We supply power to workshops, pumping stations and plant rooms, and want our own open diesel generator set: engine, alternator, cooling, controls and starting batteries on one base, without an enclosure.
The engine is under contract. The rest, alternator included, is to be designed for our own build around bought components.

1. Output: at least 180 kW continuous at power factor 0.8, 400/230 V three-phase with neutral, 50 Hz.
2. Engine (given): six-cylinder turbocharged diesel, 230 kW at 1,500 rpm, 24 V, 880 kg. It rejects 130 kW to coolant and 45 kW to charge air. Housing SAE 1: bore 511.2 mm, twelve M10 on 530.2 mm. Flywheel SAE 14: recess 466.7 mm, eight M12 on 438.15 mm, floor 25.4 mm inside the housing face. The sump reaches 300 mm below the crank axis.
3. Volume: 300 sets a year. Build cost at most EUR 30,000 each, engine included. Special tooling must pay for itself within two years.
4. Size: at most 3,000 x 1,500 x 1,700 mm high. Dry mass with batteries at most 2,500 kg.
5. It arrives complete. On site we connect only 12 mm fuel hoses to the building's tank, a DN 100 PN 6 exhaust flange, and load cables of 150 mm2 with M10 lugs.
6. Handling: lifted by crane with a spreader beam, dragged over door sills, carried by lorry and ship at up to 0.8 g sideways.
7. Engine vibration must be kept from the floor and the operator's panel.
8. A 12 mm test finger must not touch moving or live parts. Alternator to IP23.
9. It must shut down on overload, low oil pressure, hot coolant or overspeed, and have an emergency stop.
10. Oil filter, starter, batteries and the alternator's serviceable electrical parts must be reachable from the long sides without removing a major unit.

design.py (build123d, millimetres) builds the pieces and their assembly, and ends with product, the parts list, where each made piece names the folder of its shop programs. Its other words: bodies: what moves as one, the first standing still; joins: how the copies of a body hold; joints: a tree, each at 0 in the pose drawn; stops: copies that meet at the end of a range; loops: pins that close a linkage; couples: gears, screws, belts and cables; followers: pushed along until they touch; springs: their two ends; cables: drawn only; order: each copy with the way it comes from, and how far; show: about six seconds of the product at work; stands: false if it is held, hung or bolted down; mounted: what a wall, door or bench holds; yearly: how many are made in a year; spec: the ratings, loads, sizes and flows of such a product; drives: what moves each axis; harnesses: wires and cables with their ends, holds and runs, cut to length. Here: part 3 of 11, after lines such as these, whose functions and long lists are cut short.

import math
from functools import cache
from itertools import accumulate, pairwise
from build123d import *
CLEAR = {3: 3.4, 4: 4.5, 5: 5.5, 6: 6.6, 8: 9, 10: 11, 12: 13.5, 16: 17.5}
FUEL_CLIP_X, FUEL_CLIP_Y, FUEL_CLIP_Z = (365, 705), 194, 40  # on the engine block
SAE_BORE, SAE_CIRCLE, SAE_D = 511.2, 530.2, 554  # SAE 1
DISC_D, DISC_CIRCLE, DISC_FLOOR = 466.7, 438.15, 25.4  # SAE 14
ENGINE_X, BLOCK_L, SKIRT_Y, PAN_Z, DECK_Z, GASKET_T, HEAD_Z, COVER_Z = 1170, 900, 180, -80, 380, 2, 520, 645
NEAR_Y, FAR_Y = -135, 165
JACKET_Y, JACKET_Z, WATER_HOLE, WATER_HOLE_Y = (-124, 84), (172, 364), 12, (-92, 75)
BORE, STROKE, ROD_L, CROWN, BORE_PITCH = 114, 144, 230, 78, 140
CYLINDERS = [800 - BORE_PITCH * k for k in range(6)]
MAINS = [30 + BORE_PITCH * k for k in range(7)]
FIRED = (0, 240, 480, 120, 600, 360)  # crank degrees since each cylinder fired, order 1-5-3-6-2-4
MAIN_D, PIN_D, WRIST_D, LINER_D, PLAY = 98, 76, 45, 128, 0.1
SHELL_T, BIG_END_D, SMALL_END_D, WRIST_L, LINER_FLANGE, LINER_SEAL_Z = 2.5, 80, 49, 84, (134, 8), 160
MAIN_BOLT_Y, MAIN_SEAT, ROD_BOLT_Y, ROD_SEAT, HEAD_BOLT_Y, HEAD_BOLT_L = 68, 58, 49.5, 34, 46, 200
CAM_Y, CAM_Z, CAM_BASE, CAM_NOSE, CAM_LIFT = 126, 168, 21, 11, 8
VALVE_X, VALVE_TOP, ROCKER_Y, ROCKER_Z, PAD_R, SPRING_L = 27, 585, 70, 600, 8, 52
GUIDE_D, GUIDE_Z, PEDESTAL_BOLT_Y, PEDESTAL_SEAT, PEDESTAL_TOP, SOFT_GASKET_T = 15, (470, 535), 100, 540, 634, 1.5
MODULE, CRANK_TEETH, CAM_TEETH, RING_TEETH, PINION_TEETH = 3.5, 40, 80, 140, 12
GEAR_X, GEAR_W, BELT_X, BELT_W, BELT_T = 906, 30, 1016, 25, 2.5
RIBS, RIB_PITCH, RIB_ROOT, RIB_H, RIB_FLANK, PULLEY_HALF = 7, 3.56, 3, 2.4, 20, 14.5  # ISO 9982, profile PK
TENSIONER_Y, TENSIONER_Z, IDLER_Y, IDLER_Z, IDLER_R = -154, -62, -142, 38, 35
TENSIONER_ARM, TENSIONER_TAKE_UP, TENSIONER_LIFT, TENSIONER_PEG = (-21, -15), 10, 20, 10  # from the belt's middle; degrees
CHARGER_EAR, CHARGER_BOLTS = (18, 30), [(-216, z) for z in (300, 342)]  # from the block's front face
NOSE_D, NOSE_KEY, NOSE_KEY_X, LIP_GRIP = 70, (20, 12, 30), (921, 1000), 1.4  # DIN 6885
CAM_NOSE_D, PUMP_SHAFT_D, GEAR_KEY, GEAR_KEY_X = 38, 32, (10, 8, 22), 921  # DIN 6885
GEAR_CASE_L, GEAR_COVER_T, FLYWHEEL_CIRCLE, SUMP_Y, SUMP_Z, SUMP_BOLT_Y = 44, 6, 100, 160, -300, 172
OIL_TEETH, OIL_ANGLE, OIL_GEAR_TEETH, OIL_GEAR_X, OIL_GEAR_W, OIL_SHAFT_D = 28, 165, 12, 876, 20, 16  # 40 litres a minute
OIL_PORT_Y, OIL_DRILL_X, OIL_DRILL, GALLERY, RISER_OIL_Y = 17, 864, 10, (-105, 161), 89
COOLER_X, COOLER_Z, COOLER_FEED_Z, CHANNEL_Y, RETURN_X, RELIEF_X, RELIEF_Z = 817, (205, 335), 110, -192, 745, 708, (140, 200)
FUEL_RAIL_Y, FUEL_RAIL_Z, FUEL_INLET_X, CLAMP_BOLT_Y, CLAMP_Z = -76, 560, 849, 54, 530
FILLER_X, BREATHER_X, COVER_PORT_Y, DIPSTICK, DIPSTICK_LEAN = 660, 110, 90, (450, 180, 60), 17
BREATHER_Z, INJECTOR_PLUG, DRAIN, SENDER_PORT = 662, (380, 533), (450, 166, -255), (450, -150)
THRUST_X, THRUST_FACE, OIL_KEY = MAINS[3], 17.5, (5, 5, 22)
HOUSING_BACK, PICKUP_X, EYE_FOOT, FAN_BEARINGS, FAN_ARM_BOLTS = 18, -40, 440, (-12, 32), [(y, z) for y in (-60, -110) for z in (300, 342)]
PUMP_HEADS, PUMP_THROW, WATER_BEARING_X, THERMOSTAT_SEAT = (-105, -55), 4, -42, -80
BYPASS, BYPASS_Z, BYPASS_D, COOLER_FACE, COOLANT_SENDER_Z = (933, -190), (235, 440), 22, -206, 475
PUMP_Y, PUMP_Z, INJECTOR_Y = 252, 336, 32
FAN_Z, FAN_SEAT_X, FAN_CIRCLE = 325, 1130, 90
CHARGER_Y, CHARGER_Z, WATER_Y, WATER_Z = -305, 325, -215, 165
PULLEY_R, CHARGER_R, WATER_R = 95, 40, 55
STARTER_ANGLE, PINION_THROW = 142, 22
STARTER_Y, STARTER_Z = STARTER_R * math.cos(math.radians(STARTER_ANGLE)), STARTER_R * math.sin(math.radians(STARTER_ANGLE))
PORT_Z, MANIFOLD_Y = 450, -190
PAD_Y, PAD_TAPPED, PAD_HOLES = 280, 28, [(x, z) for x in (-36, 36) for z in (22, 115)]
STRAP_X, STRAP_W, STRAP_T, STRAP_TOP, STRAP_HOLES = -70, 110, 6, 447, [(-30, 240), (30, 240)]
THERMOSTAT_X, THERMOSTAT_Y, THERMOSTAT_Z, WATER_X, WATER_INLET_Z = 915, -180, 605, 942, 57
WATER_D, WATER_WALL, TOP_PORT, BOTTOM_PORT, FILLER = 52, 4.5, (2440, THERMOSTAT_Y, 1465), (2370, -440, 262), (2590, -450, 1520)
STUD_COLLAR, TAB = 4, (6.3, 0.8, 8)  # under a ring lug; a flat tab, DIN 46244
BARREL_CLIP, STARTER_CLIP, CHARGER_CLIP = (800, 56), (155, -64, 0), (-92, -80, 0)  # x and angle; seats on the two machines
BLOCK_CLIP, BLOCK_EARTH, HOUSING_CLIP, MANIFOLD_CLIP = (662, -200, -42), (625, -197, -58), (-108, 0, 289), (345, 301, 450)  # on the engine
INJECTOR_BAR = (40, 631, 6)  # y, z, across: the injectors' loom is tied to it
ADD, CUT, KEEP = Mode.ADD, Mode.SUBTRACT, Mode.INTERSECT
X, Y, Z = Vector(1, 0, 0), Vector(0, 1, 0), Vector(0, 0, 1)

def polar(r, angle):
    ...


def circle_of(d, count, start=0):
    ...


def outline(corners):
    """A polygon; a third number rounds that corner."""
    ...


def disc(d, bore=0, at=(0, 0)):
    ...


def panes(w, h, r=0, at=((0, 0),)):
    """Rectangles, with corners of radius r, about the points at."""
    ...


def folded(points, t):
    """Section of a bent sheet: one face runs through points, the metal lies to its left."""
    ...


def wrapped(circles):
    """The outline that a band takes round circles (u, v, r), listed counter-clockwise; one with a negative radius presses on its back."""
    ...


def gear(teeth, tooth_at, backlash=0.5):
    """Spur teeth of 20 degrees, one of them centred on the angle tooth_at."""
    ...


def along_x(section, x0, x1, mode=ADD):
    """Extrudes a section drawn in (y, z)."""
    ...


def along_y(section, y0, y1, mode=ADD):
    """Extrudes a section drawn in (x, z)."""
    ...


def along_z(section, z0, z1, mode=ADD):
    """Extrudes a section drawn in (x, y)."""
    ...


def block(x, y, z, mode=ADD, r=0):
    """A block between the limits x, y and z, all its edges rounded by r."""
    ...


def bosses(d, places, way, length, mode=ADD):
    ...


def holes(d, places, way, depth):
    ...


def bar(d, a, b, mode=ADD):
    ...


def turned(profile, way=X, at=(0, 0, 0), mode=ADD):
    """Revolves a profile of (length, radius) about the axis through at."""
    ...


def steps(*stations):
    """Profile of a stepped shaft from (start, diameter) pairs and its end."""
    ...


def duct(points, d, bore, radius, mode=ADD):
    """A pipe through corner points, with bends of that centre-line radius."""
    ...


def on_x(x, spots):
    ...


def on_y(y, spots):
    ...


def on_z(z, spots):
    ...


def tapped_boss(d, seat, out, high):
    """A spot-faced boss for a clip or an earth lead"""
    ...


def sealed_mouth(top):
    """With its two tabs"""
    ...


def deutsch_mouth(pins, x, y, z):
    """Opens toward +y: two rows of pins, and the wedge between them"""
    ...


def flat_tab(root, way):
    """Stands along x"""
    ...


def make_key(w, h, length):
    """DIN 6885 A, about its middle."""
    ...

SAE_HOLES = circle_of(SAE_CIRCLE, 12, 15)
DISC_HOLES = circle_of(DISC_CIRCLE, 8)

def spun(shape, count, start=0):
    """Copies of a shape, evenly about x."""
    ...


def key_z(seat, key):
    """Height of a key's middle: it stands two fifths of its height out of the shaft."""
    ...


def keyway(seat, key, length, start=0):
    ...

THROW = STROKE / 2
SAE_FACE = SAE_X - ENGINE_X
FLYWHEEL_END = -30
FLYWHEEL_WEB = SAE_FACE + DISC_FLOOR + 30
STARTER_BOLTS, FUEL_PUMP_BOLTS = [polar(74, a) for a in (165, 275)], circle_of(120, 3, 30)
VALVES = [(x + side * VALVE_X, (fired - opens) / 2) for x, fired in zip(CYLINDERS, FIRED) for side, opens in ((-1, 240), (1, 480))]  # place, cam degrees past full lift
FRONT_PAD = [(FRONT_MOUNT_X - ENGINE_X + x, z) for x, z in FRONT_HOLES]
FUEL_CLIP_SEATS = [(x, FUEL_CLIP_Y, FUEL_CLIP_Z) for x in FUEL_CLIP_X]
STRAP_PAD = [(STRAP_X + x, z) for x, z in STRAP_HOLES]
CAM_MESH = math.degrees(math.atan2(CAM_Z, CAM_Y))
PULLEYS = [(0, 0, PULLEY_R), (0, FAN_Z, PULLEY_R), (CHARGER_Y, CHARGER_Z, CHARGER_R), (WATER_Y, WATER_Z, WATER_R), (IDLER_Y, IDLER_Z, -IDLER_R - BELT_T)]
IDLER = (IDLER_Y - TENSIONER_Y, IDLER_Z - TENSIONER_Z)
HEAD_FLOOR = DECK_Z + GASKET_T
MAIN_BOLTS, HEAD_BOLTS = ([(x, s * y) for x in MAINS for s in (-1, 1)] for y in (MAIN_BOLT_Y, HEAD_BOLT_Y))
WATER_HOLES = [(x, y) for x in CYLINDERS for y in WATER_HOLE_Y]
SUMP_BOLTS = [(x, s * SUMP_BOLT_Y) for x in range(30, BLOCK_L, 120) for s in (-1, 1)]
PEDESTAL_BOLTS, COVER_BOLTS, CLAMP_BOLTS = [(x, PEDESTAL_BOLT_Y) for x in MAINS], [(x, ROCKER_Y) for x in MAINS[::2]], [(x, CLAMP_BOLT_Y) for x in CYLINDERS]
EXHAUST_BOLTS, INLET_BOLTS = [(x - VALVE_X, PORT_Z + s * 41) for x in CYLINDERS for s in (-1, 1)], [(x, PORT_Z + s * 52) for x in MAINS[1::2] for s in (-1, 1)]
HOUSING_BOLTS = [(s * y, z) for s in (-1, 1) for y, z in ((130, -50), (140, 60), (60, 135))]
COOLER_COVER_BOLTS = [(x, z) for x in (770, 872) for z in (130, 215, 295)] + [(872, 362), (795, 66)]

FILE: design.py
EYE_BOLTS = [(x, way, 0, z) for x, way in ((-10, -1), (BLOCK_L + 10, 1)) for z in (468, 496)]
FUEL_FILTER, CONTROL_UNIT = (560, 345), (280, 305)
FUEL_FILTER_BOLTS, CONTROL_UNIT_BOLTS = [(x, 0) for x in (-66, 66)], [(x, z) for x in (-118, 118) for z in (-40, 40)]
OIL_Y, OIL_Z = polar(MODULE * (CRANK_TEETH + OIL_TEETH) / 2, OIL_ANGLE)
OIL_MESH = OIL_ANGLE + 180 + ((OIL_ANGLE - CAM_MESH) * CRANK_TEETH + 180) / OIL_TEETH
OIL_PITCH = MODULE * OIL_GEAR_TEETH
OIL_PORT_Z = OIL_Z - OIL_PITCH / 2
OIL_PUMP_X = OIL_GEAR_X - 4
TIMING = [(0, 0, 92), (CAM_Y, CAM_Z, 156), (PUMP_Y, PUMP_Z, 86), (OIL_Y, OIL_Z, 62)]  # the gear case's lobes
GEAR_EARS = [tuple(Vector(*TIMING[n][:2]) + Vector(*polar(TIMING[n][2] + 4, a)))[:2] for n, a in ((0, 315), (3, 140), (3, 225), (1, 160), (1, 110), (1, 300), (1, 350), (2, 0), (2, 90))]
ON_BLOCK, BESIDE_BLOCK = GEAR_EARS[:5], GEAR_EARS[5:]
DIPSTICK_WAY = Vector(0, *polar(1, 90 - DIPSTICK_LEAN))


def channel(d, *corners):
    """Drillings that meet end to end; every second one is a size larger and takes the drill's point."""
    for k, (a, b) in enumerate(zip(corners, corners[1:])):
        way = (Vector(b) - Vector(a)).normalized()
        bar(d + k % 2, Vector(a) - way * (d / 3 if k % 2 else 0), Vector(b) + way * d / 4, CUT)


def oil_pump_outline(wall):
    return wrapped([(OIL_Y, OIL_Z - z, OIL_PITCH / 2 + 0.9 * MODULE + wall) for z in (0, OIL_PITCH)])


def block_outside():
    """The casting with its pan rail, ribs, pads and core plugs."""
    along_x([(-SKIRT_Y, PAN_Z), (SKIRT_Y, PAN_Z), (SKIRT_Y, 205, 20), (FAR_Y, 235), (FAR_Y, DECK_Z), (NEAR_Y, DECK_Z), (NEAR_Y, 170, 60), (-SKIRT_Y, 60, 60)], 0, BLOCK_L)
    along_x(panes(24, 14, 4, [(s * (SKIRT_Y - 4), PAN_Z + 7) for s in (-1, 1)]), 70, 750)  # pan rail
    along_x(panes(22, 12, 4, [(s * SKIRT_Y, 4) for s in (-1, 1)]), 70, 750)  # ribs
    add([Solid.extrude(Plane.YZ.offset(x - 9) * outline([(s * 170, -70), (s * 187, -70), (s * 187, 30, 30), (s * 160, 100)]).face(), X * 18) for x in MAINS[1:-1] for s in (-1, 1)])
    turned([(120, 0), (120, 42, 12), (335, 42), (335, 49, 4), (395, 49, 4), (395, 42), (575, 42, 12), (575, 0)], at=(0, -152, 55))  # swell over the rods
    block((118, 268), (-197, -170), (-62, 8), r=4)  # ribbed pad
    along_y(panes(56, 18, 5, [(x, z) for x in (158, 228) for z in (-42, -13)]), -197, -184, CUT)
    block((690, 885), (-SKIRT_Y, -130), (50, 375), r=8)  # oil cooler pad
    for x, z, y in ((271, 338, NEAR_Y - 7), (530, 300, NEAR_Y - 7), (190, 55, -204), (516, -35, -194)):
        turned([(5, 0), (5, 24, 2), (0, 26), (0, 36, 3), (30, 37), (30, 0)], Y, (x, y, z))
    bosses(26, [(SENDER_PORT[0], NEAR_Y - 15, GALLERY[1])], Y, 25)
    bosses(24, FUEL_CLIP_SEATS, -Y, FUEL_CLIP_Y - SKIRT_Y + 2)
    bosses(26, [Vector(DIPSTICK) - DIPSTICK_WAY * 15], DIPSTICK_WAY, 70)


def block_oil_ways():
    """Sump to pump, pump to cooler, filter to gallery, gallery to mains, mains to camshaft, and one riser to the head."""
    along_x(oil_pump_outline(5), OIL_PUMP_X, BLOCK_L, CUT)
    inlet, outlet = OIL_Y + OIL_PORT_Y, OIL_Y - OIL_PORT_Y
    holes(12, on_x(OIL_PUMP_X, [(inlet, OIL_PORT_Z), (outlet, OIL_PORT_Z)]), -X, OIL_PUMP_X - OIL_DRILL_X + 4)
    channel(13, (OIL_DRILL_X, inlet, PAN_Z), (OIL_DRILL_X, inlet, OIL_PORT_Z))
    channel(OIL_DRILL, (OIL_DRILL_X, outlet, OIL_PORT_Z), (OIL_DRILL_X, -158, OIL_PORT_Z + 30), (OIL_DRILL_X, -SKIRT_Y - 2, COOLER_FEED_Z))
    holes(OIL_DRILL, on_y(-SKIRT_Y, [(RETURN_X, GALLERY[1]), (SENDER_PORT[0], GALLERY[1])]), Y, SKIRT_Y + GALLERY[0])
    holes(8, [(RELIEF_X, -SKIRT_Y, RELIEF_Z[0])], Y, 60)
    holes(14, [(10, *GALLERY)], X, BLOCK_L - 20)
    for d, spot in ((8, GALLERY), (6, (CAM_Y, CAM_Z))):
        holes(d, [(x, 0, 0) for x in MAINS], Vector(0, *spot), math.hypot(*spot))
    holes(5, [(MAINS[0], RISER_OIL_Y, RISER_OIL_Y * CAM_Z / CAM_Y)], Z, DECK_Z)
    holes(10, [Vector(DIPSTICK) + DIPSTICK_WAY * 55], -DIPSTICK_WAY, 150)

@cache
def make_engine_block():
    """Crankcase with seven bulkheads, water jacket, cam gallery, tappet bores and oil ways."""
    chamber = outline([(-168, PAN_Z + 24), (-SUMP_Y, PAN_Z + 20), (-SUMP_Y, PAN_Z), (SUMP_Y, PAN_Z), (SUMP_Y, PAN_Z + 20), (168, PAN_Z + 24), (168, 205), (85, 205), (85, 150), (-126, 150), (-168, 55)]).face()
    with BuildPart() as part:
        block_outside()
        add([Solid.extrude(Plane.YZ.offset(x - 55) * chamber, X * 110) for x in CYLINDERS], mode=CUT)
        block((45, 855), (-SUMP_Y, SUMP_Y), (PAN_Z, 0), CUT)
        along_x(panes(170, -PAN_Z, at=[(0, PAN_Z / 2)]), 15, BLOCK_L - 15, CUT)
        block((14, BLOCK_L - 14), JACKET_Y, JACKET_Z, CUT, 12)
        bosses(30, on_z(JACKET_Z[0] - 2, HEAD_BOLTS), Z, JACKET_Z[1] - JACKET_Z[0] + 4)
        along_y(panes(62, COOLER_Z[1] - COOLER_Z[0] + 40, 12, [(COOLER_X, sum(COOLER_Z) / 2)]), -SKIRT_Y, JACKET_Y[0] + 14, CUT)
        block((14, BLOCK_L - 14), (94, 155), (258, DECK_Z - 14), CUT, 10)  # pushrod gallery
        holes(14, [(x, CAM_Y + 12, 200) for x in CYLINDERS], Z, 62)  # its drains
        holes(LINER_D, [(x, 0, 150) for x in CYLINDERS], Z, DECK_Z)
        holes(LINER_FLANGE[0], [(x, 0, DECK_Z) for x in CYLINDERS], -Z, LINER_FLANGE[1])
        holes(BORE + 2, [(x, 0, 105) for x in CYLINDERS], Z, 50)
        holes(18 + PLAY, [(x, CAM_Y, 200) for x, _ in VALVES], Z, DECK_Z)
        holes(WATER_HOLE, on_z(DECK_Z, WATER_HOLES), -Z, 30)
        holes(MAIN_D + 2 * SHELL_T, [(0, 0, 0)], X, BLOCK_L)
        holes(62, [(10, CAM_Y, CAM_Z)], X, BLOCK_L)
        holes(40, [(BLOCK_L, -100, 200)], -X, 20)
        block_oil_ways()
        for side in (-1, 1):
            bosses(26, on_y(side * (SKIRT_Y - 2), FRONT_PAD), Y * -side, 22)
            holes(12, on_y(side * SKIRT_Y, FRONT_PAD), Y * -side, 21)
        holes(10, FUEL_CLIP_SEATS, -Y, 18)
        holes(16, on_z(0, MAIN_BOLTS), Z, 46)
        holes(16, on_z(DECK_Z, HEAD_BOLTS), -Z, 66)
        holes(8, on_z(PAN_Z, SUMP_BOLTS), Z, 16)
        holes(12, on_x(0, HOUSING_BOLTS), X, 30)
        holes(8, on_x(BLOCK_L, ON_BLOCK), -X, 12)
        holes(10, on_x(BLOCK_L, FAN_ARM_BOLTS), -X, 13)
        holes(10, on_y(-SKIRT_Y, COOLER_COVER_BOLTS), Y, 17)
        holes(8, on_y(FAR_Y, [(x + u, z + v) for (x, z), spots in ((FUEL_FILTER, FUEL_FILTER_BOLTS), (CONTROL_UNIT, CONTROL_UNIT_BOLTS)) for u, v in spots]), -Y, 9)
        for seat in (BLOCK_CLIP, BLOCK_EARTH):
            tapped_boss(10, seat, -Y, 2 - SKIRT_Y - seat[1])
    return part.part


@cache
def make_main_cap():
    half = [(35, -78, 20), (52, -MAIN_SEAT), (85, -MAIN_SEAT, 3), (85, 0)]
    with BuildPart() as part:
        along_x([(-c[0], *c[1:]) for c in half[::-1]] + half, -15, 15)
        holes(MAIN_D + 2 * SHELL_T, [(-15, 0, 0)], X, 30)
        holes(CLEAR[16], [(0, s * MAIN_BOLT_Y, 0) for s in (-1, 1)], -Z, MAIN_SEAT)
    return part.part


@cache
def make_main_shell(thrust):
    """Grooved, with holes to the gallery and the camshaft; one has collars that take the crank's thrust"""
    with BuildPart() as part:
        along_x(disc(MAIN_D + 2 * SHELL_T, MAIN_D + PLAY), -15, 15)
        for side in (-1, 1) * thrust:
            along_x(disc(MAIN_D + 22, MAIN_D + PLAY), *sorted((side * 15, side * THRUST_FACE)))
        holes(MAIN_D + SHELL_T, [(-5, 0, 0)], X, 10)
        for d, spot in ((8, GALLERY), (6, (CAM_Y, CAM_Z))):
            holes(d, [(0, 0, 0)], Vector(0, *spot), MAIN_D)
    return part.part


@cache
def make_shell(outside, bore, wide):
    """Plain bearing, about x from its middle"""
    with BuildPart() as part:
        along_x(disc(outside, bore), -wide / 2, wide / 2)
    return part.part


@cache
def make_liner():
    """Wet liner, from the deck"""
    with BuildPart() as part:
        along_z(disc(LINER_D, BORE), 150 - DECK_Z, 0)
        along_z(disc(LINER_FLANGE[0], BORE), -LINER_FLANGE[1], 0)
        along_z(disc(LINER_D + 2, LINER_D - 5), LINER_SEAL_Z - DECK_Z - 2, LINER_SEAL_Z - DECK_Z + 2, CUT)
    return part.part


@cache
def make_liner_seal():
    with BuildPart() as part:
        Torus(LINER_D / 2 - 1.25, 1.5)
    return part.part


@cache
def make_crankshaft():
    """Six throws with counterweights, drilled from a main journal to each pin"""
    web = wrapped([(0, -22, 86), (0, THROW, 47)])
    with BuildPart() as part:
        turned(steps((FLYWHEEL_END, 140), (-1, MAIN_D), (MAINS[-1] + 31, NOSE_D), BELT_X + 14))
        add([Pos(x, 0, key_z(NOSE_D, NOSE_KEY)) * make_key(*NOSE_KEY) for x in NOSE_KEY_X], mode=CUT)
        for x, fired in zip(CYLINDERS, FIRED):
            block((x - 54.8, x + 54.8), (-60, 60), (-60, 60), CUT)
            for start in (x - 54.8, x + 23):
                along_x(Rot(0, 0, -fired) * web, start, start + 31.8)
            bosses(PIN_D, [(x - 23, *polar(THROW, 90 - fired))], X, 46)
        for side in (-1, 1):
            along_x(disc(2 * THROW + 100, MAIN_D), *sorted((THRUST_X + side * 15, THRUST_X + side * (THRUST_FACE + PLAY))), CUT)
        for x, fired in zip(CYLINDERS, FIRED):
            main = x - BORE_PITCH / 2
            channel(6, (main, *polar(MAIN_D / 2 + 1, 270 - fired)), (x, *polar(THROW + PIN_D / 2 + 1, 90 - fired)))
        holes(16, on_x(FLYWHEEL_END, circle_of(FLYWHEEL_CIRCLE, 8)), X, 27)
        holes(16, [(BELT_X + 14, 0, 0)], -X, 68)
    return part.part


@cache
def make_connecting_rod():
    """I-section, from the big end toward +z"""
    with BuildPart() as part:
        along_x([(-58, 0), (58, 0), (58, 30), (24, 58, 30), (16, ROD_L), (-16, ROD_L), (-24, 58, 30), (-58, 30)], -15, 15)
        along_x([(-58, 0), (58, 0), (58, 30), (22, 52), (-22, 52), (-58, 30)], -22.8, 22.8)
        along_x(disc(66, at=(0, ROD_L)), -20, 20)
        for side in (-1, 1):
            along_x(wrapped([(0, 78, 14), (0, ROD_L - 50, 9)]), *sorted((side * 5, side * 16)), CUT)
        holes(BIG_END_D, [(-25, 0, 0)], X, 50)
        holes(SMALL_END_D, [(-25, 0, ROD_L)], X, 50)
        holes(12, [(0, s * ROD_BOLT_Y, 0) for s in (-1, 1)], Z, 27)
    return part.part


@cache
def make_rod_cap():
    half = [(22, -53, 25), (39, -ROD_SEAT), (58, -ROD_SEAT), (58, 0)]
    with BuildPart() as part:
        along_x([(-c[0], *c[1:]) for c in half[::-1]] + half, -22.8, 22.8)
        holes(BIG_END_D, [(-25, 0, 0)], X, 50)
        holes(12.5, [(0, s * ROD_BOLT_Y, 0) for s in (-1, 1)], -Z, ROD_SEAT)
    return part.part


RING_Z = (CROWN - 14, CROWN - 26, CROWN - 38)


@cache
def make_piston():
    """With a combustion bowl and three ring grooves, from its pin"""
    r = BORE / 2 - PLAY
    grooves = [p for z in RING_Z[::-1] for p in ((z, r), (z, r - 5), (z + 3, r - 5), (z + 3, r))]
    with BuildPart() as part:
        turned([(-42, r - 5), (-42, r), *grooves, (CROWN, r), (CROWN, 33), (CROWN - 22, 35, 8), (CROWN - 12, 0), (40, 0), (40, 42), (25, r - 7)], Z)
        for way in (X, -X):
            bosses(64, [way * 20.2], way, 26)
            holes(WRIST_D + 2.5, [way * WRIST_L / 2], way, 1.85)
        holes(WRIST_D, [(-BORE, 0, 0)], X, 2 * BORE)
    return part.part


@cache
def make_piston_ring():
    with BuildPart() as part:
        along_z(disc(BORE - 0.04, BORE - 9.6), 0, 3)
    return part.part


@cache
def make_piston_pin():
    with BuildPart() as part:
        along_x(disc(WRIST_D, 22), -WRIST_L / 2, WRIST_L / 2)
    return part.part


@cache
def make_circlip():
    """DIN 472, 45 x 1.75"""
    with BuildPart() as part:
        along_z(disc(WRIST_D + 2.5, WRIST_D - 6), 0, 1.75)
        block((0, WRIST_D), (-4, 4), (0, 1.75), CUT)
    return part.part


@cache
def make_camshaft():
    """Twelve lobes and seven journals; it turns against the crank"""
    lobe = wrapped([(0, 0, CAM_BASE), (0, CAM_BASE + CAM_LIFT - CAM_NOSE, CAM_NOSE)])
    with BuildPart() as part:
        turned(steps((15, CAM_NOSE_D), GEAR_X + GEAR_W))
        bosses(62 - PLAY, [(x - 14, 0, 0) for x in MAINS], X, 28)
        bosses(52, [(MAINS[-1], 0, 0)], X, BLOCK_L - MAINS[-1] - PLAY)  # thrust collar
        add([Solid.extrude(Plane.YZ.offset(x - 10) * (Rot(0, 0, past) * lobe).face(), X * 20) for x, past in VALVES])
        add(Pos(GEAR_KEY_X, 0, key_z(CAM_NOSE_D, GEAR_KEY)) * make_key(*GEAR_KEY), mode=CUT)
    return part.part


@cache
def make_timing_gear(teeth, tooth_at, bore):
    """Keyed"""
    with BuildPart() as part:
        along_x(gear(teeth, tooth_at), 0, GEAR_W)
        holes(bore, [(0, 0, 0)], X, GEAR_W)
        keyway(bore, {NOSE_D: NOSE_KEY, OIL_SHAFT_D: OIL_KEY}.get(bore, GEAR_KEY), GEAR_W)
        if teeth == CAM_TEETH:
            holes(56, on_x(0, circle_of(160, 6)), X, GEAR_W)
    return part.part


@cache
def make_tappet():
    """Mushroom follower, from its face"""
    with BuildPart() as part:
        turned(steps((0, 40), (6, 18), 62), Z)
    return part.part


@cache
def make_pushrod():
    length = VALVE_TOP - CAM_Z - CAM_BASE - 62
    with BuildPart() as part:
        turned(steps((0, 10), (length - 10, 15), length), Z)
    return part.part


ROCKER_DROP = ROCKER_Z - VALVE_TOP - PAD_R
ROCKER_SWING = math.degrees(math.asin((CAM_LIFT - ROCKER_DROP) / math.hypot(CAM_Y - ROCKER_Y, ROCKER_DROP)) + math.atan2(ROCKER_DROP, CAM_Y - ROCKER_Y))
VALVE_LIFT = ROCKER_Y * math.sin(math.radians(ROCKER_SWING)) - ROCKER_DROP * (1 - math.cos(math.radians(ROCKER_SWING)))


@cache
def make_rocker():
    """From its pivot"""
    ends = (-ROCKER_Y, CAM_Y - ROCKER_Y)
    with BuildPart() as part:
        along_x(wrapped([(ends[0], 2, 6), (0, 0, 17), (ends[1], 2, 6), (0, 0, 17)]), -8, 8)
        bosses(2 * PAD_R, [(-8, y, -ROCKER_DROP) for y in ends], X, 16)
        bosses(36, [(-12, 0, 0)], X, 24)
        holes(22 + PLAY, [(-12, 0, 0)], X, 24)
    return part.part


@cache
def make_rocker_shaft():
    """Hollow, with its pedestals and spacers; the rear pedestal feeds it oil"""
    pedestal = outline([(62, HEAD_Z), (112, HEAD_Z), (112, PEDESTAL_SEAT), (88, PEDESTAL_SEAT), (88, PEDESTAL_TOP, 5), (52, PEDESTAL_TOP, 5), (52, 585), (62, 560)]).face()
    with BuildPart() as part:
        bosses(22, [(MAINS[0], ROCKER_Y, ROCKER_Z)], X, MAINS[-1] - MAINS[0])
        bosses(30, [(x - VALVE_X + 12.2, ROCKER_Y, ROCKER_Z) for x in CYLINDERS], X, 2 * VALVE_X - 24.4)
        bosses(30, [(x + way * (VALVE_X + 12.2) - 17 * (way < 0), ROCKER_Y, ROCKER_Z) for x in CYLINDERS for way in (-1, 1)], X, 17)
        add([Solid.extrude(Plane.YZ.offset(x - 15) * pedestal, X * 30) for x in MAINS])
        holes(9, [(MAINS[0] - 5, ROCKER_Y, ROCKER_Z)], X, MAINS[-1] - MAINS[0])
        holes(3, [(x, ROCKER_Y, ROCKER_Z) for x, _ in VALVES], -Z, 12)
        channel(5, (MAINS[0], RISER_OIL_Y, HEAD_Z - 1), (MAINS[0], ROCKER_Y, ROCKER_Z))
        holes(CLEAR[10], on_z(HEAD_Z, PEDESTAL_BOLTS), Z, PEDESTAL_SEAT - HEAD_Z)
        holes(8, on_z(PEDESTAL_TOP, COVER_BOLTS), -Z, 17)
        y, z, across = INJECTOR_BAR
        bosses(across, [(MAINS[0] - across, y, z)], X, MAINS[-1] - MAINS[0] + 2 * across)
        for x in MAINS:
            bar(across - 1, (x, y, z), (x, y, z - 12))
            block((x - 4, x + 4), (y - 4, 54), (z - 14, z - 9))
    return part.part


VALVE_FACE = HEAD_FLOOR + 1


@cache
def make_valve():
    """From its face, with a groove for the collets"""
    length, groove = VALVE_TOP - VALVE_FACE, HEAD_Z + SPRING_L - VALVE_FACE
    with BuildPart() as part:
        turned([(0, 0), (0, 23), (2, 23), (5, 20), (10, 4.5, 8), (groove - 2, 4.5), (groove - 2, 3.5), (groove + 2, 3.5), (groove + 2, 4.5), (length, 4.5), (length, 0)], Z)
    return part.part


@cache
def make_retainer():
    with BuildPart() as part:
        turned([(-5, 6), (-5, 11), (0, 11), (0, 16), (4, 16), (4, 7.5)], Z)
    return part.part


@cache
def make_collets():
    """The pair, as one cone"""
    with BuildPart() as part:
        turned([(-5, 4.5), (-5, 6), (4, 7.5), (4, 4.5), (2, 4.5), (2, 3.5), (-2, 3.5), (-2, 4.5)], Z)
    return part.part


@cache
def make_valve_guide():
    with BuildPart() as part:
        along_z(disc(GUIDE_D, 9 + PLAY / 2), *(z - HEAD_Z for z in GUIDE_Z))
    return part.part


@cache
def make_valve_spring(length):
    with BuildPart() as part:
        along_z(disc(32, 24), 0, length)
    return part.part


@cache
def make_head_gasket():
    with BuildPart() as part:
        block((0, BLOCK_L), (NEAR_Y, FAR_Y), (0, GASKET_T))
        for d, spots in ((BORE + 2, [(x, 0) for x in CYLINDERS]), (20, [(x, CAM_Y) for x, _ in VALVES]), (CLEAR[16], HEAD_BOLTS), (WATER_HOLE, WATER_HOLES), (6, [(MAINS[0], RISER_OIL_Y)])):
            holes(d, on_z(0, spots), Z, GASKET_T)
    return part.part


def head_ports(d, mode):
    """Exhaust ports run straight to the near side; inlet ports wind between head bolt and pushrod."""
    short = mode == ADD
    bosses(d, [(x - VALVE_X, 0, PORT_Z) for x in CYLINDERS], -Y, -NEAR_Y - short, mode)
    for x in CYLINDERS:
        duct([(x + u, y, PORT_Z) for u, y in ((VALVE_X, 0), (36, 78), (70, 120), (70, FAR_Y - short))], d, 0, 30, mode)


@cache
def make_cylinder_head():
    """Cross-flow head: ports, guides, sleeves and bolt bosses stand in the water space."""
    floor, high = HEAD_FLOOR, HEAD_Z - HEAD_FLOOR
    valves, injectors, pushrods = [(x, 0, floor) for x, _ in VALVES], [(x, INJECTOR_Y, floor) for x in CYLINDERS], [(x, CAM_Y, floor) for x, _ in VALVES]
    with BuildPart() as part:
        along_z(panes(BLOCK_L, FAR_Y - NEAR_Y, 14, [(BLOCK_L / 2, (FAR_Y + NEAR_Y) / 2)]), floor, HEAD_Z)
        block((10, BLOCK_L - 4), (NEAR_Y + 10, FAR_Y - 10), (floor + 14, HEAD_Z - 10), CUT)
        along_z(panes(108, 76, 20, [(x, 10) for x in CYLINDERS]), floor + 1, HEAD_Z - 1)
        head_ports(48, ADD)
        bosses(28, pushrods + on_z(floor, HEAD_BOLTS + [(MAINS[0], RISER_OIL_Y)]), Z, high)
        bosses(22, on_z(HEAD_Z, PEDESTAL_BOLTS + CLAMP_BOLTS), -Z, 28)
        bosses(22, on_y(NEAR_Y + 1, EXHAUST_BOLTS), Y, 24)
        bosses(24, [(x - 11 * way, y, z) for x, way, y, z in EYE_BOLTS[:2]], X, 32)
        bosses(24, [(x - 11 * way, y, z) for x, way, y, z in EYE_BOLTS[2:]], -X, 32)
        head_ports(36, CUT)
        holes(40, valves, Z, GUIDE_Z[0] - floor)
        add([Solid.make_cone(26, 20, 6, Plane(p)) for p in valves], mode=CUT)
        for d, spots in ((GUIDE_D, valves), (18 + PLAY, pushrods), (CLEAR[16], on_z(floor, HEAD_BOLTS)), (5, [(MAINS[0], RISER_OIL_Y, floor)])):
            holes(d, spots, Z, high)
        holes(9, injectors, Z, 30)
        holes(18, [(x, y, z + 30) for x, y, z in injectors], Z, HEAD_Z)
        holes(WATER_HOLE, on_z(floor, WATER_HOLES), Z, 15)
        holes(40, [(BLOCK_L - 35, NEAR_Y, 480)], Y, 12)
        holes(10, on_z(HEAD_Z, PEDESTAL_BOLTS), -Z, 22)
        holes(8, on_z(HEAD_Z, CLAMP_BOLTS), -Z, 20)
        holes(10, on_y(NEAR_Y, EXHAUST_BOLTS), Y, 20)
        holes(8, on_y(FAR_Y, INLET_BOLTS), -Y, 9)
        for x, way, y, z in EYE_BOLTS:
            holes(12, [(x, y, z)], X * -way, 37)
    return part.part


@cache
def make_injector():
    """Nozzle, body and solenoid, from its tip"""
    inlet = FUEL_RAIL_Z - HEAD_FLOOR
    with BuildPart() as part:
        turned(steps((0, 9), (30, 18), (CLAMP_Z - HEAD_FLOOR - 8, 26), (CLAMP_Z - HEAD_FLOOR, 18), (165, 22), 200), Z)
        channel(2.5, (0, -11, inlet), (0, 0, inlet), (0, 0, 3))
        holes(1, [(0, 0, 0)], Z, 3)
        sealed_mouth(200)
    return part.part


@cache
def make_injector_clamp():
    """A fork on the injector's collar and a heel on the head, from its bolt"""
    fork = INJECTOR_Y - CLAMP_BOLT_Y
    with BuildPart() as part:
        along_z(wrapped([(0, fork, 15), (0, 16, 9)]), 0, 12)
        bosses(12, [(0, 16, 0)], -Z, CLAMP_Z - HEAD_Z)
        along_z(wrapped([(0, fork - 20, 9.1), (0, fork, 9.1)]), 0, 12, CUT)
        holes(CLEAR[8], [(0, 0, 0)], Z, 12)
    return part.part


@cache
def make_fuel_rail():
    """With its feet, its inlet pipe and six injector pipes"""
    pipes = [(x, INJECTOR_Y - 11) for x in CYLINDERS] + [(FUEL_INLET_X, FAR_Y)]
    with BuildPart() as part:
        bosses(28, [(50, FUEL_RAIL_Y, FUEL_RAIL_Z)], X, BLOCK_L - 85)
        along_z(panes(24, 24, at=[(x, FUEL_RAIL_Y) for x in MAINS[1::2]]), HEAD_Z, FUEL_RAIL_Z - 5)
        for d, mode in ((6, ADD), (2.5, CUT)):
            add([Solid.make_cylinder(d / 2, y - FUEL_RAIL_Y, Plane((x, FUEL_RAIL_Y, FUEL_RAIL_Z), z_dir=Y)) for x, y in pipes], mode=mode)
        holes(10, [(60, FUEL_RAIL_Y, FUEL_RAIL_Z)], X, BLOCK_L - 105)
    return part.part


def injector_socket(z):
    x, half = INJECTOR_PLUG[0], INJECTOR_PLUG[1] - HEAD_Z
    return [(x - 26, z - half), (x + 26, z - half), (x + 22, z + half, 6), (x - 22, z + half, 6)]


def inlet_tongue(z):
    top = z + FUEL_RAIL_Z - HEAD_Z + 8
    return [(FUEL_INLET_X - 10, z), (FUEL_INLET_X + 10, z), (FUEL_INLET_X + 8, top, 6), (FUEL_INLET_X - 8, top, 6)]


def cover_rim():
    return panes(BLOCK_L, 282, 14, [(BLOCK_L / 2, 24)])


@cache
def make_valve_cover():
    """Bolted to the pedestals."""
    seat = HEAD_Z + SOFT_GASKET_T
    ports = [(x, COVER_PORT_Y, COVER_Z - 6) for x in (FILLER_X, BREATHER_X)]
    with BuildPart() as part:
        block((4, BLOCK_L - 4), (-108, 158), (HEAD_Z - 30, COVER_Z), r=18)
        along_z(cover_rim(), HEAD_Z, HEAD_Z + 8)
        along_z(panes(BLOCK_L - 120, 8, 3, [(BLOCK_L / 2, y) for y in (-70, -40, -10, 20)]), COVER_Z - 1, COVER_Z + 3)
        bosses(50, ports[:1], Z, 14)
        bosses(70, ports[1:], Z, 40)
        bosses(19, [(BREATHER_X, COVER_PORT_Y, BREATHER_Z)], Y, 60)
        block((8, BLOCK_L - 8), (-104, 154), (HEAD_Z - 30, COVER_Z - 4), CUT, 14)
        block((0, BLOCK_L), (NEAR_Y, FAR_Y), (HEAD_Z - 30, seat), CUT)
        bosses(22, on_z(PEDESTAL_TOP, COVER_BOLTS), Z, COVER_Z - PEDESTAL_TOP)
        holes(CLEAR[8], on_z(PEDESTAL_TOP, COVER_BOLTS), Z, 20)
        holes(42, ports[:1], Z, 14)
        holes(62, ports[1:], Z, 36)
        holes(14, [(BREATHER_X, COVER_PORT_Y, BREATHER_Z)], Y, 60)
        along_y(inlet_tongue(HEAD_Z), 154, FAR_Y, CUT)
        along_y(injector_socket(INJECTOR_PLUG[1]), 150, 176, CUT)
    return part.part


@cache
def make_cover_gasket():
    """The injectors' socket and the fuel pipe's seal are moulded into it, so that the cover lifts off their loom"""
    x, z = INJECTOR_PLUG[0], INJECTOR_PLUG[1] - HEAD_Z
    with BuildPart() as part:
        along_z(cover_rim(), 0, SOFT_GASKET_T)
        along_z(panes(BLOCK_L - 16, 258, 14, [(BLOCK_L / 2, 25)]), 0, SOFT_GASKET_T, CUT)
        along_y(injector_socket(z), 150, 176)
        deutsch_mouth(12, x, 176, z)
        along_y(inlet_tongue(0), 154, FAR_Y)
        holes(6, [(FUEL_INLET_X, 140, FUEL_RAIL_Z - HEAD_Z)], Y, 30)
    return part.part


@cache
def make_filler_cap():
    with BuildPart() as part:
        turned([(-10, 0), (-10, 21), (0, 21), (0, 32), (16, 32, 4), (16, 0)], Z)
        holes(12, on_z(3, circle_of(70, 10)), Z, 13)
    return part.part


def sump_flange(z0, z1):
    block((0, BLOCK_L), (-SKIRT_Y, SKIRT_Y), (z0, z1))
    along_z(panes(BLOCK_L - 30, 2 * SUMP_Y - 6, 27, [(BLOCK_L / 2, 0)]), z0, z1, CUT)
    holes(CLEAR[8], on_z(z0, SUMP_BOLTS), Z, z1 - z0)


@cache
def make_sump():
    top = PAN_Z - SOFT_GASKET_T
    with BuildPart() as part:
        block((12, BLOCK_L - 12), (-SUMP_Y, SUMP_Y), (SUMP_Z, 0), r=30)
        bosses(34, [DRAIN], -Y, 8)
        block((15, BLOCK_L - 15), (3 - SUMP_Y, SUMP_Y - 3), (SUMP_Z + 3, 0), CUT, 27)
        block((0, BLOCK_L), (-SKIRT_Y, SKIRT_Y), (top - 6, 0), CUT)
        sump_flange(top - 6, top)
        holes(16, [DRAIN], -Y, 16)
    return part.part


@cache
def make_sump_gasket():
    with BuildPart() as part:
        sump_flange(-SOFT_GASKET_T, 0)
    return part.part


@cache
def make_dipstick():
    """From the top of its boss"""
    with BuildPart() as part:
        turned(steps((-340, 5), (-20, 10), (0, 18), (6, 5), 110), Z)
        add(Solid.make_torus(17, 4, Plane((0, 0, 125), z_dir=Y)))
    return part.part


@cache
def make_oil_pump():
    """Body of the gear pump, sunk in the block's front face, with the idler's pin"""
    with BuildPart() as part:
        along_x(oil_pump_outline(5), OIL_PUMP_X, BLOCK_L)
        along_x(oil_pump_outline(PLAY), OIL_GEAR_X - PLAY, OIL_GEAR_X + OIL_GEAR_W + PLAY, CUT)
        bosses(OIL_SHAFT_D, [(OIL_PUMP_X, OIL_Y, OIL_Z - OIL_PITCH)], X, BLOCK_L - OIL_PUMP_X)
        holes(OIL_SHAFT_D + PLAY, [(OIL_PUMP_X, OIL_Y, OIL_Z)], X, BLOCK_L - OIL_PUMP_X)
        holes(12, [(OIL_PUMP_X, OIL_Y + s * OIL_PORT_Y, OIL_PORT_Z) for s in (-1, 1)], X, 4)
    return part.part


@cache
def make_oil_gear(driven):
    """The driven one is in one piece with its shaft"""
    with BuildPart() as part:
        along_x(gear(OIL_GEAR_TEETH, 90 if driven else 270 + 180 / OIL_GEAR_TEETH, 1.2), OIL_GEAR_X, OIL_GEAR_X + OIL_GEAR_W)
        if driven:
            bosses(OIL_SHAFT_D, [(OIL_PUMP_X + 0.5, 0, 0)], X, GEAR_X + GEAR_W - OIL_PUMP_X - 0.5)
            add(Pos(GEAR_KEY_X, 0, key_z(OIL_SHAFT_D, OIL_KEY)) * make_key(*OIL_KEY), mode=CUT)
        else:
            holes(OIL_SHAFT_D + PLAY, [(OIL_GEAR_X, 0, 0)], X, OIL_GEAR_W)
    return part.part


@cache
def make_suction_pipe():
    """From the block's underside to a slotted strainer just above the sump's floor"""
    top, mouth = Vector(OIL_DRILL_X, OIL_Y + OIL_PORT_Y, PAN_Z), Vector(480, 0, SUMP_Z + 30)
    with BuildPart() as part:
        turned([(-16, 0), (-16, 65), (-6, 65), (0, 20), (0, 0)], Z, mouth)
        turned([(-15, 0), (-15, 64), (-7, 64), (-1, 20), (-1, 0)], Z, mouth, CUT)
        along_z(panes(80, 2, at=[(mouth.X, y) for y in range(-42, 43, 7)]), mouth.Z - 16, mouth.Z - 15, CUT)
        holes(16, [mouth], -Z, 1)
        duct([top, (top.X, top.Y, -195), (mouth.X, 0, -195), mouth], 18, 16, 55)
    return part.part


@cache
def make_flywheel_housing():
    """SAE 1, with the starter's pocket and pads for the feet and the air cleaner's strap."""
    with BuildPart() as part:
        turned([(SAE_FACE, 0), (SAE_FACE, SAE_D / 2), (0, SAE_D / 2, 22), (0, 0)])
        bosses(130, [(-66, STARTER_Y, STARTER_Z)], X, 126)
        bosses(28, [(20, STARTER_Y + y, STARTER_Z + z) for y, z in STARTER_BOLTS], X, 40)
        for side in (-1, 1):
            block((-60, 60), (side * 205, side * PAD_Y), (-5, 140))
            block((STRAP_X - STRAP_W / 2, STRAP_X + STRAP_W / 2), (side * 60, side * PAD_Y), (222, 258))
            holes(16, on_y(side * PAD_Y, PAD_HOLES), Y * -side, PAD_TAPPED)
            holes(10, on_y(side * PAD_Y, STRAP_PAD), Y * -side, 22)
        turned(steps((SAE_FACE, SAE_BORE), (-HOUSING_BACK, 160), 0), mode=CUT)
        turned(steps((-56, 56), (-16, 88), 60), at=(0, STARTER_Y, STARTER_Z), mode=CUT)
        holes(10, on_x(SAE_FACE, SAE_HOLES), X, 24)
        holes(CLEAR[12], on_x(0, HOUSING_BOLTS), -X, HOUSING_BACK)
        holes(12, [(60, STARTER_Y + y, STARTER_Z + z) for y, z in STARTER_BOLTS], -X, 25)
        holes(12, [(PICKUP_X, 0, SAE_D / 2)], -Z, 30)
        tapped_boss(10, HOUSING_CLIP, Z, 14)
    return part.part


@cache
def make_crank_seal():
    """Its lip is drawn at its free size, into the crank's flange"""
    with BuildPart() as part:
        turned([(-16, 68.6), (-16, 80), (-2, 80), (-2, 72), (-10, 72), (-12, 68.6)])
    return part.part


@cache
def make_front_seal():
    """Its lip is drawn at its free size"""
    with BuildPart() as part:
        turned([(0, NOSE_D / 2 - LIP_GRIP), (0, 45), (GEAR_COVER_T, 45), (GEAR_COVER_T, 37), (3.5, 37), (2, NOSE_D / 2 - LIP_GRIP)])
    return part.part


@cache
def make_flywheel():
    """SAE 14"""
    floor = SAE_FACE + DISC_FLOOR
    with BuildPart() as part:
        turned([(FLYWHEEL_WEB, 0), (FLYWHEEL_WEB, 150), (floor, 160), (floor, DISC_D / 2), (floor - 8, DISC_D / 2), (floor - 8, 243), (-58, 243), (-58, 228), (FLYWHEEL_END, 228), (FLYWHEEL_END, 0)])
        holes(12, on_x(floor, DISC_HOLES), X, 28)
        holes(16.5, on_x(FLYWHEEL_WEB, circle_of(FLYWHEEL_CIRCLE, 8)), X, FLYWHEEL_END - FLYWHEEL_WEB)
    return part.part


def gear_case_lobes(inset, x0, x1, mode=ADD):
    for pair in ((0, 1), (1, 2), (0, 3)):
        along_x(wrapped([(y, z, r - inset) for y, z, r in (TIMING[n] for n in pair)]), x0, x1, mode)


@cache
def make_ring_gear():
    with BuildPart() as part:
        along_x(gear(RING_TEETH, STARTER_ANGLE + 180 / RING_TEETH), -50, FLYWHEEL_END)
        holes(456, [(-50, 0, 0)], X, 20)
    return part.part


@cache
def make_gear_case():
    with BuildPart() as part:
        gear_case_lobes(0, BLOCK_L, BLOCK_L + GEAR_CASE_L)
        bosses(22, on_x(BLOCK_L, GEAR_EARS), X, GEAR_CASE_L)
        gear_case_lobes(7.5, BLOCK_L + 4, BLOCK_L + GEAR_CASE_L, CUT)
        for d, spots in ((MAIN_D + 2 * SHELL_T, [(0, 0)]), (40, [(CAM_Y, CAM_Z), (PUMP_Y, PUMP_Z)]), (OIL_SHAFT_D + 2, [(OIL_Y, OIL_Z)])):
            holes(d, on_x(BLOCK_L, spots), X, 4)
        holes(CLEAR[8], on_x(BLOCK_L, ON_BLOCK), X, GEAR_CASE_L)
        holes(8, on_x(BLOCK_L + GEAR_CASE_L, BESIDE_BLOCK), -X, 22)
        holes(8, [(BLOCK_L, PUMP_Y + y, PUMP_Z + z) for y, z in FUEL_PUMP_BOLTS], X, 4)
    return part.part


@cache
def make_gear_cover():
    with BuildPart() as part:
        gear_case_lobes(0, 0, GEAR_COVER_T)
        bosses(22, on_x(0, GEAR_EARS), X, GEAR_COVER_T)
        holes(90, [(0, 0, 0)], X, GEAR_COVER_T)
        holes(CLEAR[8], on_x(0, GEAR_EARS), X, GEAR_COVER_T)
    return part.part


def ribs(r, depth):
    """The vees of a ribbed belt or its pulley, sunk from r."""
    root, tip = RIB_ROOT / 2, RIB_ROOT / 2 - depth * math.tan(math.radians(RIB_FLANK))
    return [(RIB_PITCH * (k - (RIBS - 1) / 2) + x, v) for k in range(RIBS) for x, v in ((-root, r), (-tip, r - depth), (tip, r - depth), (root, r))]


def pulley(r):
    """Profile of a grooved and flanged rim about the belt's middle."""
    half = BELT_W / 2 + 0.5
    return [(-PULLEY_HALF, r + 3), (-half, r + 3), (-half, r), *ribs(r, RIB_H + 0.6), (half, r), (half, r + 3), (PULLEY_HALF, r + 3)]


@cache
def make_crank_pulley():
    """With the torsional damper"""
    with BuildPart() as part:
        turned([(-60, NOSE_D / 2), (-60, 135, 3), (-24, 135, 3), (-24, 60), (-14.5, 60), *pulley(PULLEY_R), (14.5, NOSE_D / 2)])
        keyway(NOSE_D, NOSE_KEY, 75, -60)
    return part.part


@cache
def make_pulley_plate():
    with BuildPart() as part:
        along_z(disc(90, CLEAR[16]), 0, 6)
    return part.part

@cache
def make_sealed_bearing(bore, outside, wide):
    """Both rings with their seals, about x from its rear face"""
    ring, r0, r1 = (outside - bore) / 8, (bore + PLAY / 2) / 2, outside / 2
    side = [(0, r0), (0, r0 + ring), (0.6, r0 + ring), (0.6, r1 - ring), (0, r1 - ring), (0, r1)]
    with BuildPart() as part:
        turned(side + [(wide - x, r) for x, r in side[::-1]])
    return part.part


@cache
def make_belt():
    """Seven ribs, round crank, fan, charger and water pump, and over the tensioner."""
    path = (Plane.YZ * wrapped(PULLEYS)).face().outer_wire()
    section = [(-BELT_W / 2, BELT_T), (-BELT_W / 2, 0), *ribs(0, RIB_H), (BELT_W / 2, 0), (BELT_W / 2, BELT_T)]
    with BuildPart() as part:
        sweep(Plane(path @ 0, x_dir=X, z_dir=path % 0) * outline(section), path)
    return part.part


def tensioner_peg(start, end, play=0):
    """A piece of the ring on which the arm's peg runs."""
    return disc(44 + play, 32 - play) & outline([(0, 0), polar(60, start), polar(60, (start + end) / 2), polar(60, end)])


@cache
def make_tensioner():
    """Case of the torsion spring, bolted through its middle to the block; about the arm's pivot from the belt's middle"""
    back, front = TENSIONER_ARM
    with BuildPart() as part:
        turned(steps((BLOCK_L - BELT_X, 40), (-58, 56), (back - PLAY, 20), (front + PLAY, 34), front + 3))
        along_x(circle_of(18.5, 6), front + 3, front + 9)
        along_x(tensioner_peg(-TENSIONER_PEG - TENSIONER_TAKE_UP, TENSIONER_PEG + TENSIONER_LIFT, 1), back - 6, back, CUT)
    return part.part


@cache
def make_tensioner_arm():
    """Keeps 400 N in the slack strand as the belt stretches; a square drive in its side swings it off to change the belt"""
    back, front = TENSIONER_ARM
    with BuildPart() as part:
        along_x(wrapped([(0, 0, 28), (*IDLER, 12)]), back, front)
        along_x(tensioner_peg(-TENSIONER_PEG, TENSIONER_PEG), back - 5, back)
        turned(steps((front, 24), (-PULLEY_HALF + 1 - PLAY, 17), (PULLEY_HALF - 1 + PLAY, 26), PULLEY_HALF + 2), at=(0, *IDLER))
        holes(20 + PLAY, [(back, 0, 0)], X, front - back)
        along_x(panes(13, 13, 1, [(0.42 * IDLER[0], 0.42 * IDLER[1])]), back, front, CUT)
    return part.part


@cache
def make_tensioner_pulley():
    """Smooth, with its sealed bearing"""
    with BuildPart() as part:
        along_x(disc(2 * IDLER_R, 17 + PLAY), 1 - PULLEY_HALF, PULLEY_HALF - 1)
        for side in (-1, 1):
            along_x(disc(2 * IDLER_R - 6, 46), *sorted((side * 2, side * PULLEY_HALF)), CUT)
    return part.part


@cache
def make_fan_bracket():
    """Spindle for the fan's hub, and the arm that carries the charger"""
    with BuildPart() as part:
        turned(steps((BLOCK_L, 76), (BELT_X - 15, 46), (BELT_X + FAN_BEARINGS[0], 35), (BELT_X + FAN_BEARINGS[1] + 17, 44), BELT_X + 56), at=(0, 0, FAN_Z))
        along_x([(-10, FAN_Z - 30), (-10, FAN_Z + 35), (CHARGER_Y + 76, FAN_Z + 35, 10), (CHARGER_Y + 76, FAN_Z - 45, 10), (-80, FAN_Z - 45)], BLOCK_L, BLOCK_L + 18)
        holes(CLEAR[10], on_x(BLOCK_L, FAN_ARM_BOLTS), X, 18)
        holes(10, on_x(BLOCK_L, CHARGER_BOLTS), X, 18)
    return part.part


@cache
def make_fan_hub():
    """Pulley and spacer on two bearings 6207; from the belt's middle."""
    seat, (rear, front) = FAN_SEAT_X - BELT_X, FAN_BEARINGS
    with BuildPart() as part:
        turned([(-14.5, 36), *pulley(PULLEY_R), (14.5, 58, 4), (seat, 58), (seat, 0), (58, 0), (58, 36), (front, 36), (front, 32), (rear + 17, 32), (rear + 17, 36)])
        holes(10, on_x(seat, circle_of(FAN_CIRCLE, 6)), -X, 24)
    return part.part


@cache
def make_charger():
    """28 V charging alternator: two vented shields, about its shaft from the belt's middle."""
    with BuildPart() as part:
        turned([(-135, 0), (-135, 58, 10), (-108, 62), (-106, 74, 5), (-78, 74), (-78, 72), (-74, 72), (-74, 74), (-20, 74, 14), (-18, 26), (-15, 26), (-15, 0)])
        along_x(panes(30, 60, 4, [(61, 0)]), BLOCK_L - BELT_X + 12, -40)
        along_x(panes(42, 68, 8, [(81, -4)]), *[BLOCK_L - BELT_X + x for x in CHARGER_EAR])
        holes(CLEAR[10], [(BLOCK_L - BELT_X + CHARGER_EAR[0], y - CHARGER_Y, z - CHARGER_Z) for y, z in CHARGER_BOLTS], X, 12)
        bosses(14, on_x(-104, circle_of(148, 4, 45)), X, 70)
        bosses(10, [(-135, -20, 44)], -X, 20)
        turned(steps((-126, 42), (-112, 104), (-100, 132), (-36, 22), (-32, 42), (-20, 22), -15), mode=CUT)
        add(spun(Solid.make_box(22, 7, 14, Plane((-58, -3.5, 62))), 16, 11.25), mode=CUT)
        add(spun(Solid.make_box(26, 6, 12, Plane((-136, -3, 38))), 12, 45), mode=CUT)
        block((-150, -130), (-45, 5), (-30, 32), r=4)  # regulator and brushes
        bosses(17, [(-130, -20, 44)], -X, 5 + STUD_COLLAR)
        flat_tab(LAMP_TAB, -1)
        tapped_boss(6, CHARGER_CLIP, -Y, 8)
    return part.part


@cache
def make_charger_stator():
    """Core and winding"""
    side = [(-92, 66), (-92, 62), (-99, 62, 3), (-99, 52, 3), (-92, 52), (-92, 49.5)]
    with BuildPart() as part:
        turned(side + [(-158 - c[0], *c[1:]) for c in side[::-1]])
    return part.part


@cache
def make_charger_rotor():
    """Claw poles, shaft and pulley."""
    with BuildPart() as part:
        turned([(-124, 0), (-124, 10), (-97.8, 10), (-97.8, 49), (-60.2, 49), (-60.2, 10), (-14.5, 10), *pulley(CHARGER_R), (14.5, 11), (22, 11), (22, 0)])
        for lean, start in ((15, 0), (-15, 30)):
            add(spun(Pos(-79, 0, 47) * Rot(0, 0, lean) * Solid.make_box(50, 4, 12, Plane((-25, -2, -6))), 6, start), mode=CUT)
    return part.part


@cache
def make_water_pump():
    """Volute with its inlet below, the bypass above and its outlet into the block; about its shaft from the belt's middle."""
    back, inlet = BLOCK_L - BELT_X, WATER_X - BELT_X
    bypass = (BYPASS[0] - BELT_X, BYPASS[1] - WATER_Y, 30)
    with BuildPart() as part:
        turned([(back, 0), (back, 62, 4), (inlet + 32, 62, 16), (inlet + 36, 30), (-15, 26), (-15, 0)])
        along_x(wrapped([(30, 10, 34), (-100 - WATER_Y, 200 - WATER_Z, 30)]), back, back + 40)
        bosses(WATER_D, [(inlet, 0, WATER_INLET_Z - WATER_Z)], Z, 70)
        bosses(30, [bypass], Z, BYPASS_Z[0] - WATER_Z - bypass[2])
        turned([(0, 0), (0, 23), (18, 23, 2), (18, 15), (14, 14), (14, 0)], -Y, (inlet, -50, 18))
        turned(steps((back + 8, 104), (inlet + 22, 30), (WATER_BEARING_X, 42), (WATER_BEARING_X + 25, 22), -15), mode=CUT)
        holes(WATER_D - 8, [(inlet, 0, WATER_INLET_Z - WATER_Z)], Z, 75)
        holes(BYPASS_D - 4, [bypass], Z, 60)
        along_x(wrapped([(30, 10, 20), (-100 - WATER_Y, 200 - WATER_Z, 19)]), back + 8, back + 32, CUT)
        holes(36, [(back, -100 - WATER_Y, 200 - WATER_Z)], X, 10)
    return part.part


@cache
def make_water_rotor():
    """Impeller, shaft and pulley"""
    back = BLOCK_L - BELT_X + 10
    with BuildPart() as part:
        turned([(back, 0), (back, 49), (back + 4, 49), (back + 4, 10), (WATER_X - BELT_X + 18, 10), (WATER_X - BELT_X + 18, 16), (WATER_X - BELT_X + 21.8, 16), (WATER_X - BELT_X + 21.8, 10), (-14.5, 10), *pulley(WATER_R), (14.5, 0)])
        add(spun(Solid.make_box(16, 4, 40, Plane((back + 3, -2, 8))), 6))
    return part.part


@cache
def make_thermostat_housing():
    """From the top of its spout."""
    low = BYPASS_Z[1] - THERMOSTAT_Z
    port = (BLOCK_L - 35 - THERMOSTAT_X, NEAR_Y - THERMOSTAT_Y, 480 - THERMOSTAT_Z)
    with BuildPart() as part:
        turned([(low, 0), (low, 40, 5), (-88, 40), (-88, 44), (-72, 44), (-72, 36), (-52, 33), (-45, WATER_D / 2), (0, WATER_D / 2), (0, 0)], Z)
        block((port[0] - 28, 0), (-18, port[1]), (port[2] - 30, port[2] + 30))
        bosses(14, on_z(-96, circle_of(84, 2, 200)), Z, 30)
        turned(steps((low + 8, 62), (THERMOSTAT_SEAT + 1.5, 56), (-60, WATER_D - 8), 0), Z, mode=CUT)
        block((port[0] - 20, 0), (-10, port[1] - 8), (port[2] - 20, port[2] + 20), CUT)
        holes(36, [port], -Y, 10)
        holes(12, [(0, -40, COOLANT_SENDER_Z - THERMOSTAT_Z)], Y, 12)
        holes(BYPASS_D - 4, [(BYPASS[0] - THERMOSTAT_X, BYPASS[1] - THERMOSTAT_Y, low)], Z, 8)
    return part.part


@cache
def make_thermostat():
    """Seat ring, bridge with its pin, and the cage that bears the spring"""
    with BuildPart() as part:
        along_z(disc(62, 36), 0, 1.5)
        along_y(folded([(22, 1.5), (8, 16), (-8, 16), (-22, 1.5)], 1), -5, 5)
        along_y(folded([(-26, 0.5), (-18, -32), (18, -32), (26, 0.5)], 1), -13, 13)
        bosses(4, [(0, 0, 15.5)], -Z, 30)
        holes(13, [(0, 0, -32)], Z, 1)
    return part.part


@cache
def make_thermostat_valve():
    """Wax capsule and plate; it pushes itself down the pin from 82 C"""
    with BuildPart() as part:
        turned([(-34, 0), (-34, 6), (-1.5, 6), (-1.5, 20), (0, 20), (0, 7), (4, 7), (4, 2 + PLAY), (-14.5, 2 + PLAY), (-14.5, 0)], Z)
    return part.part


@cache
def make_coil_spring(outside, wire, length):
    with BuildPart() as part:
        along_z(disc(outside, outside - 2 * wire), 0, length)
    return part.part
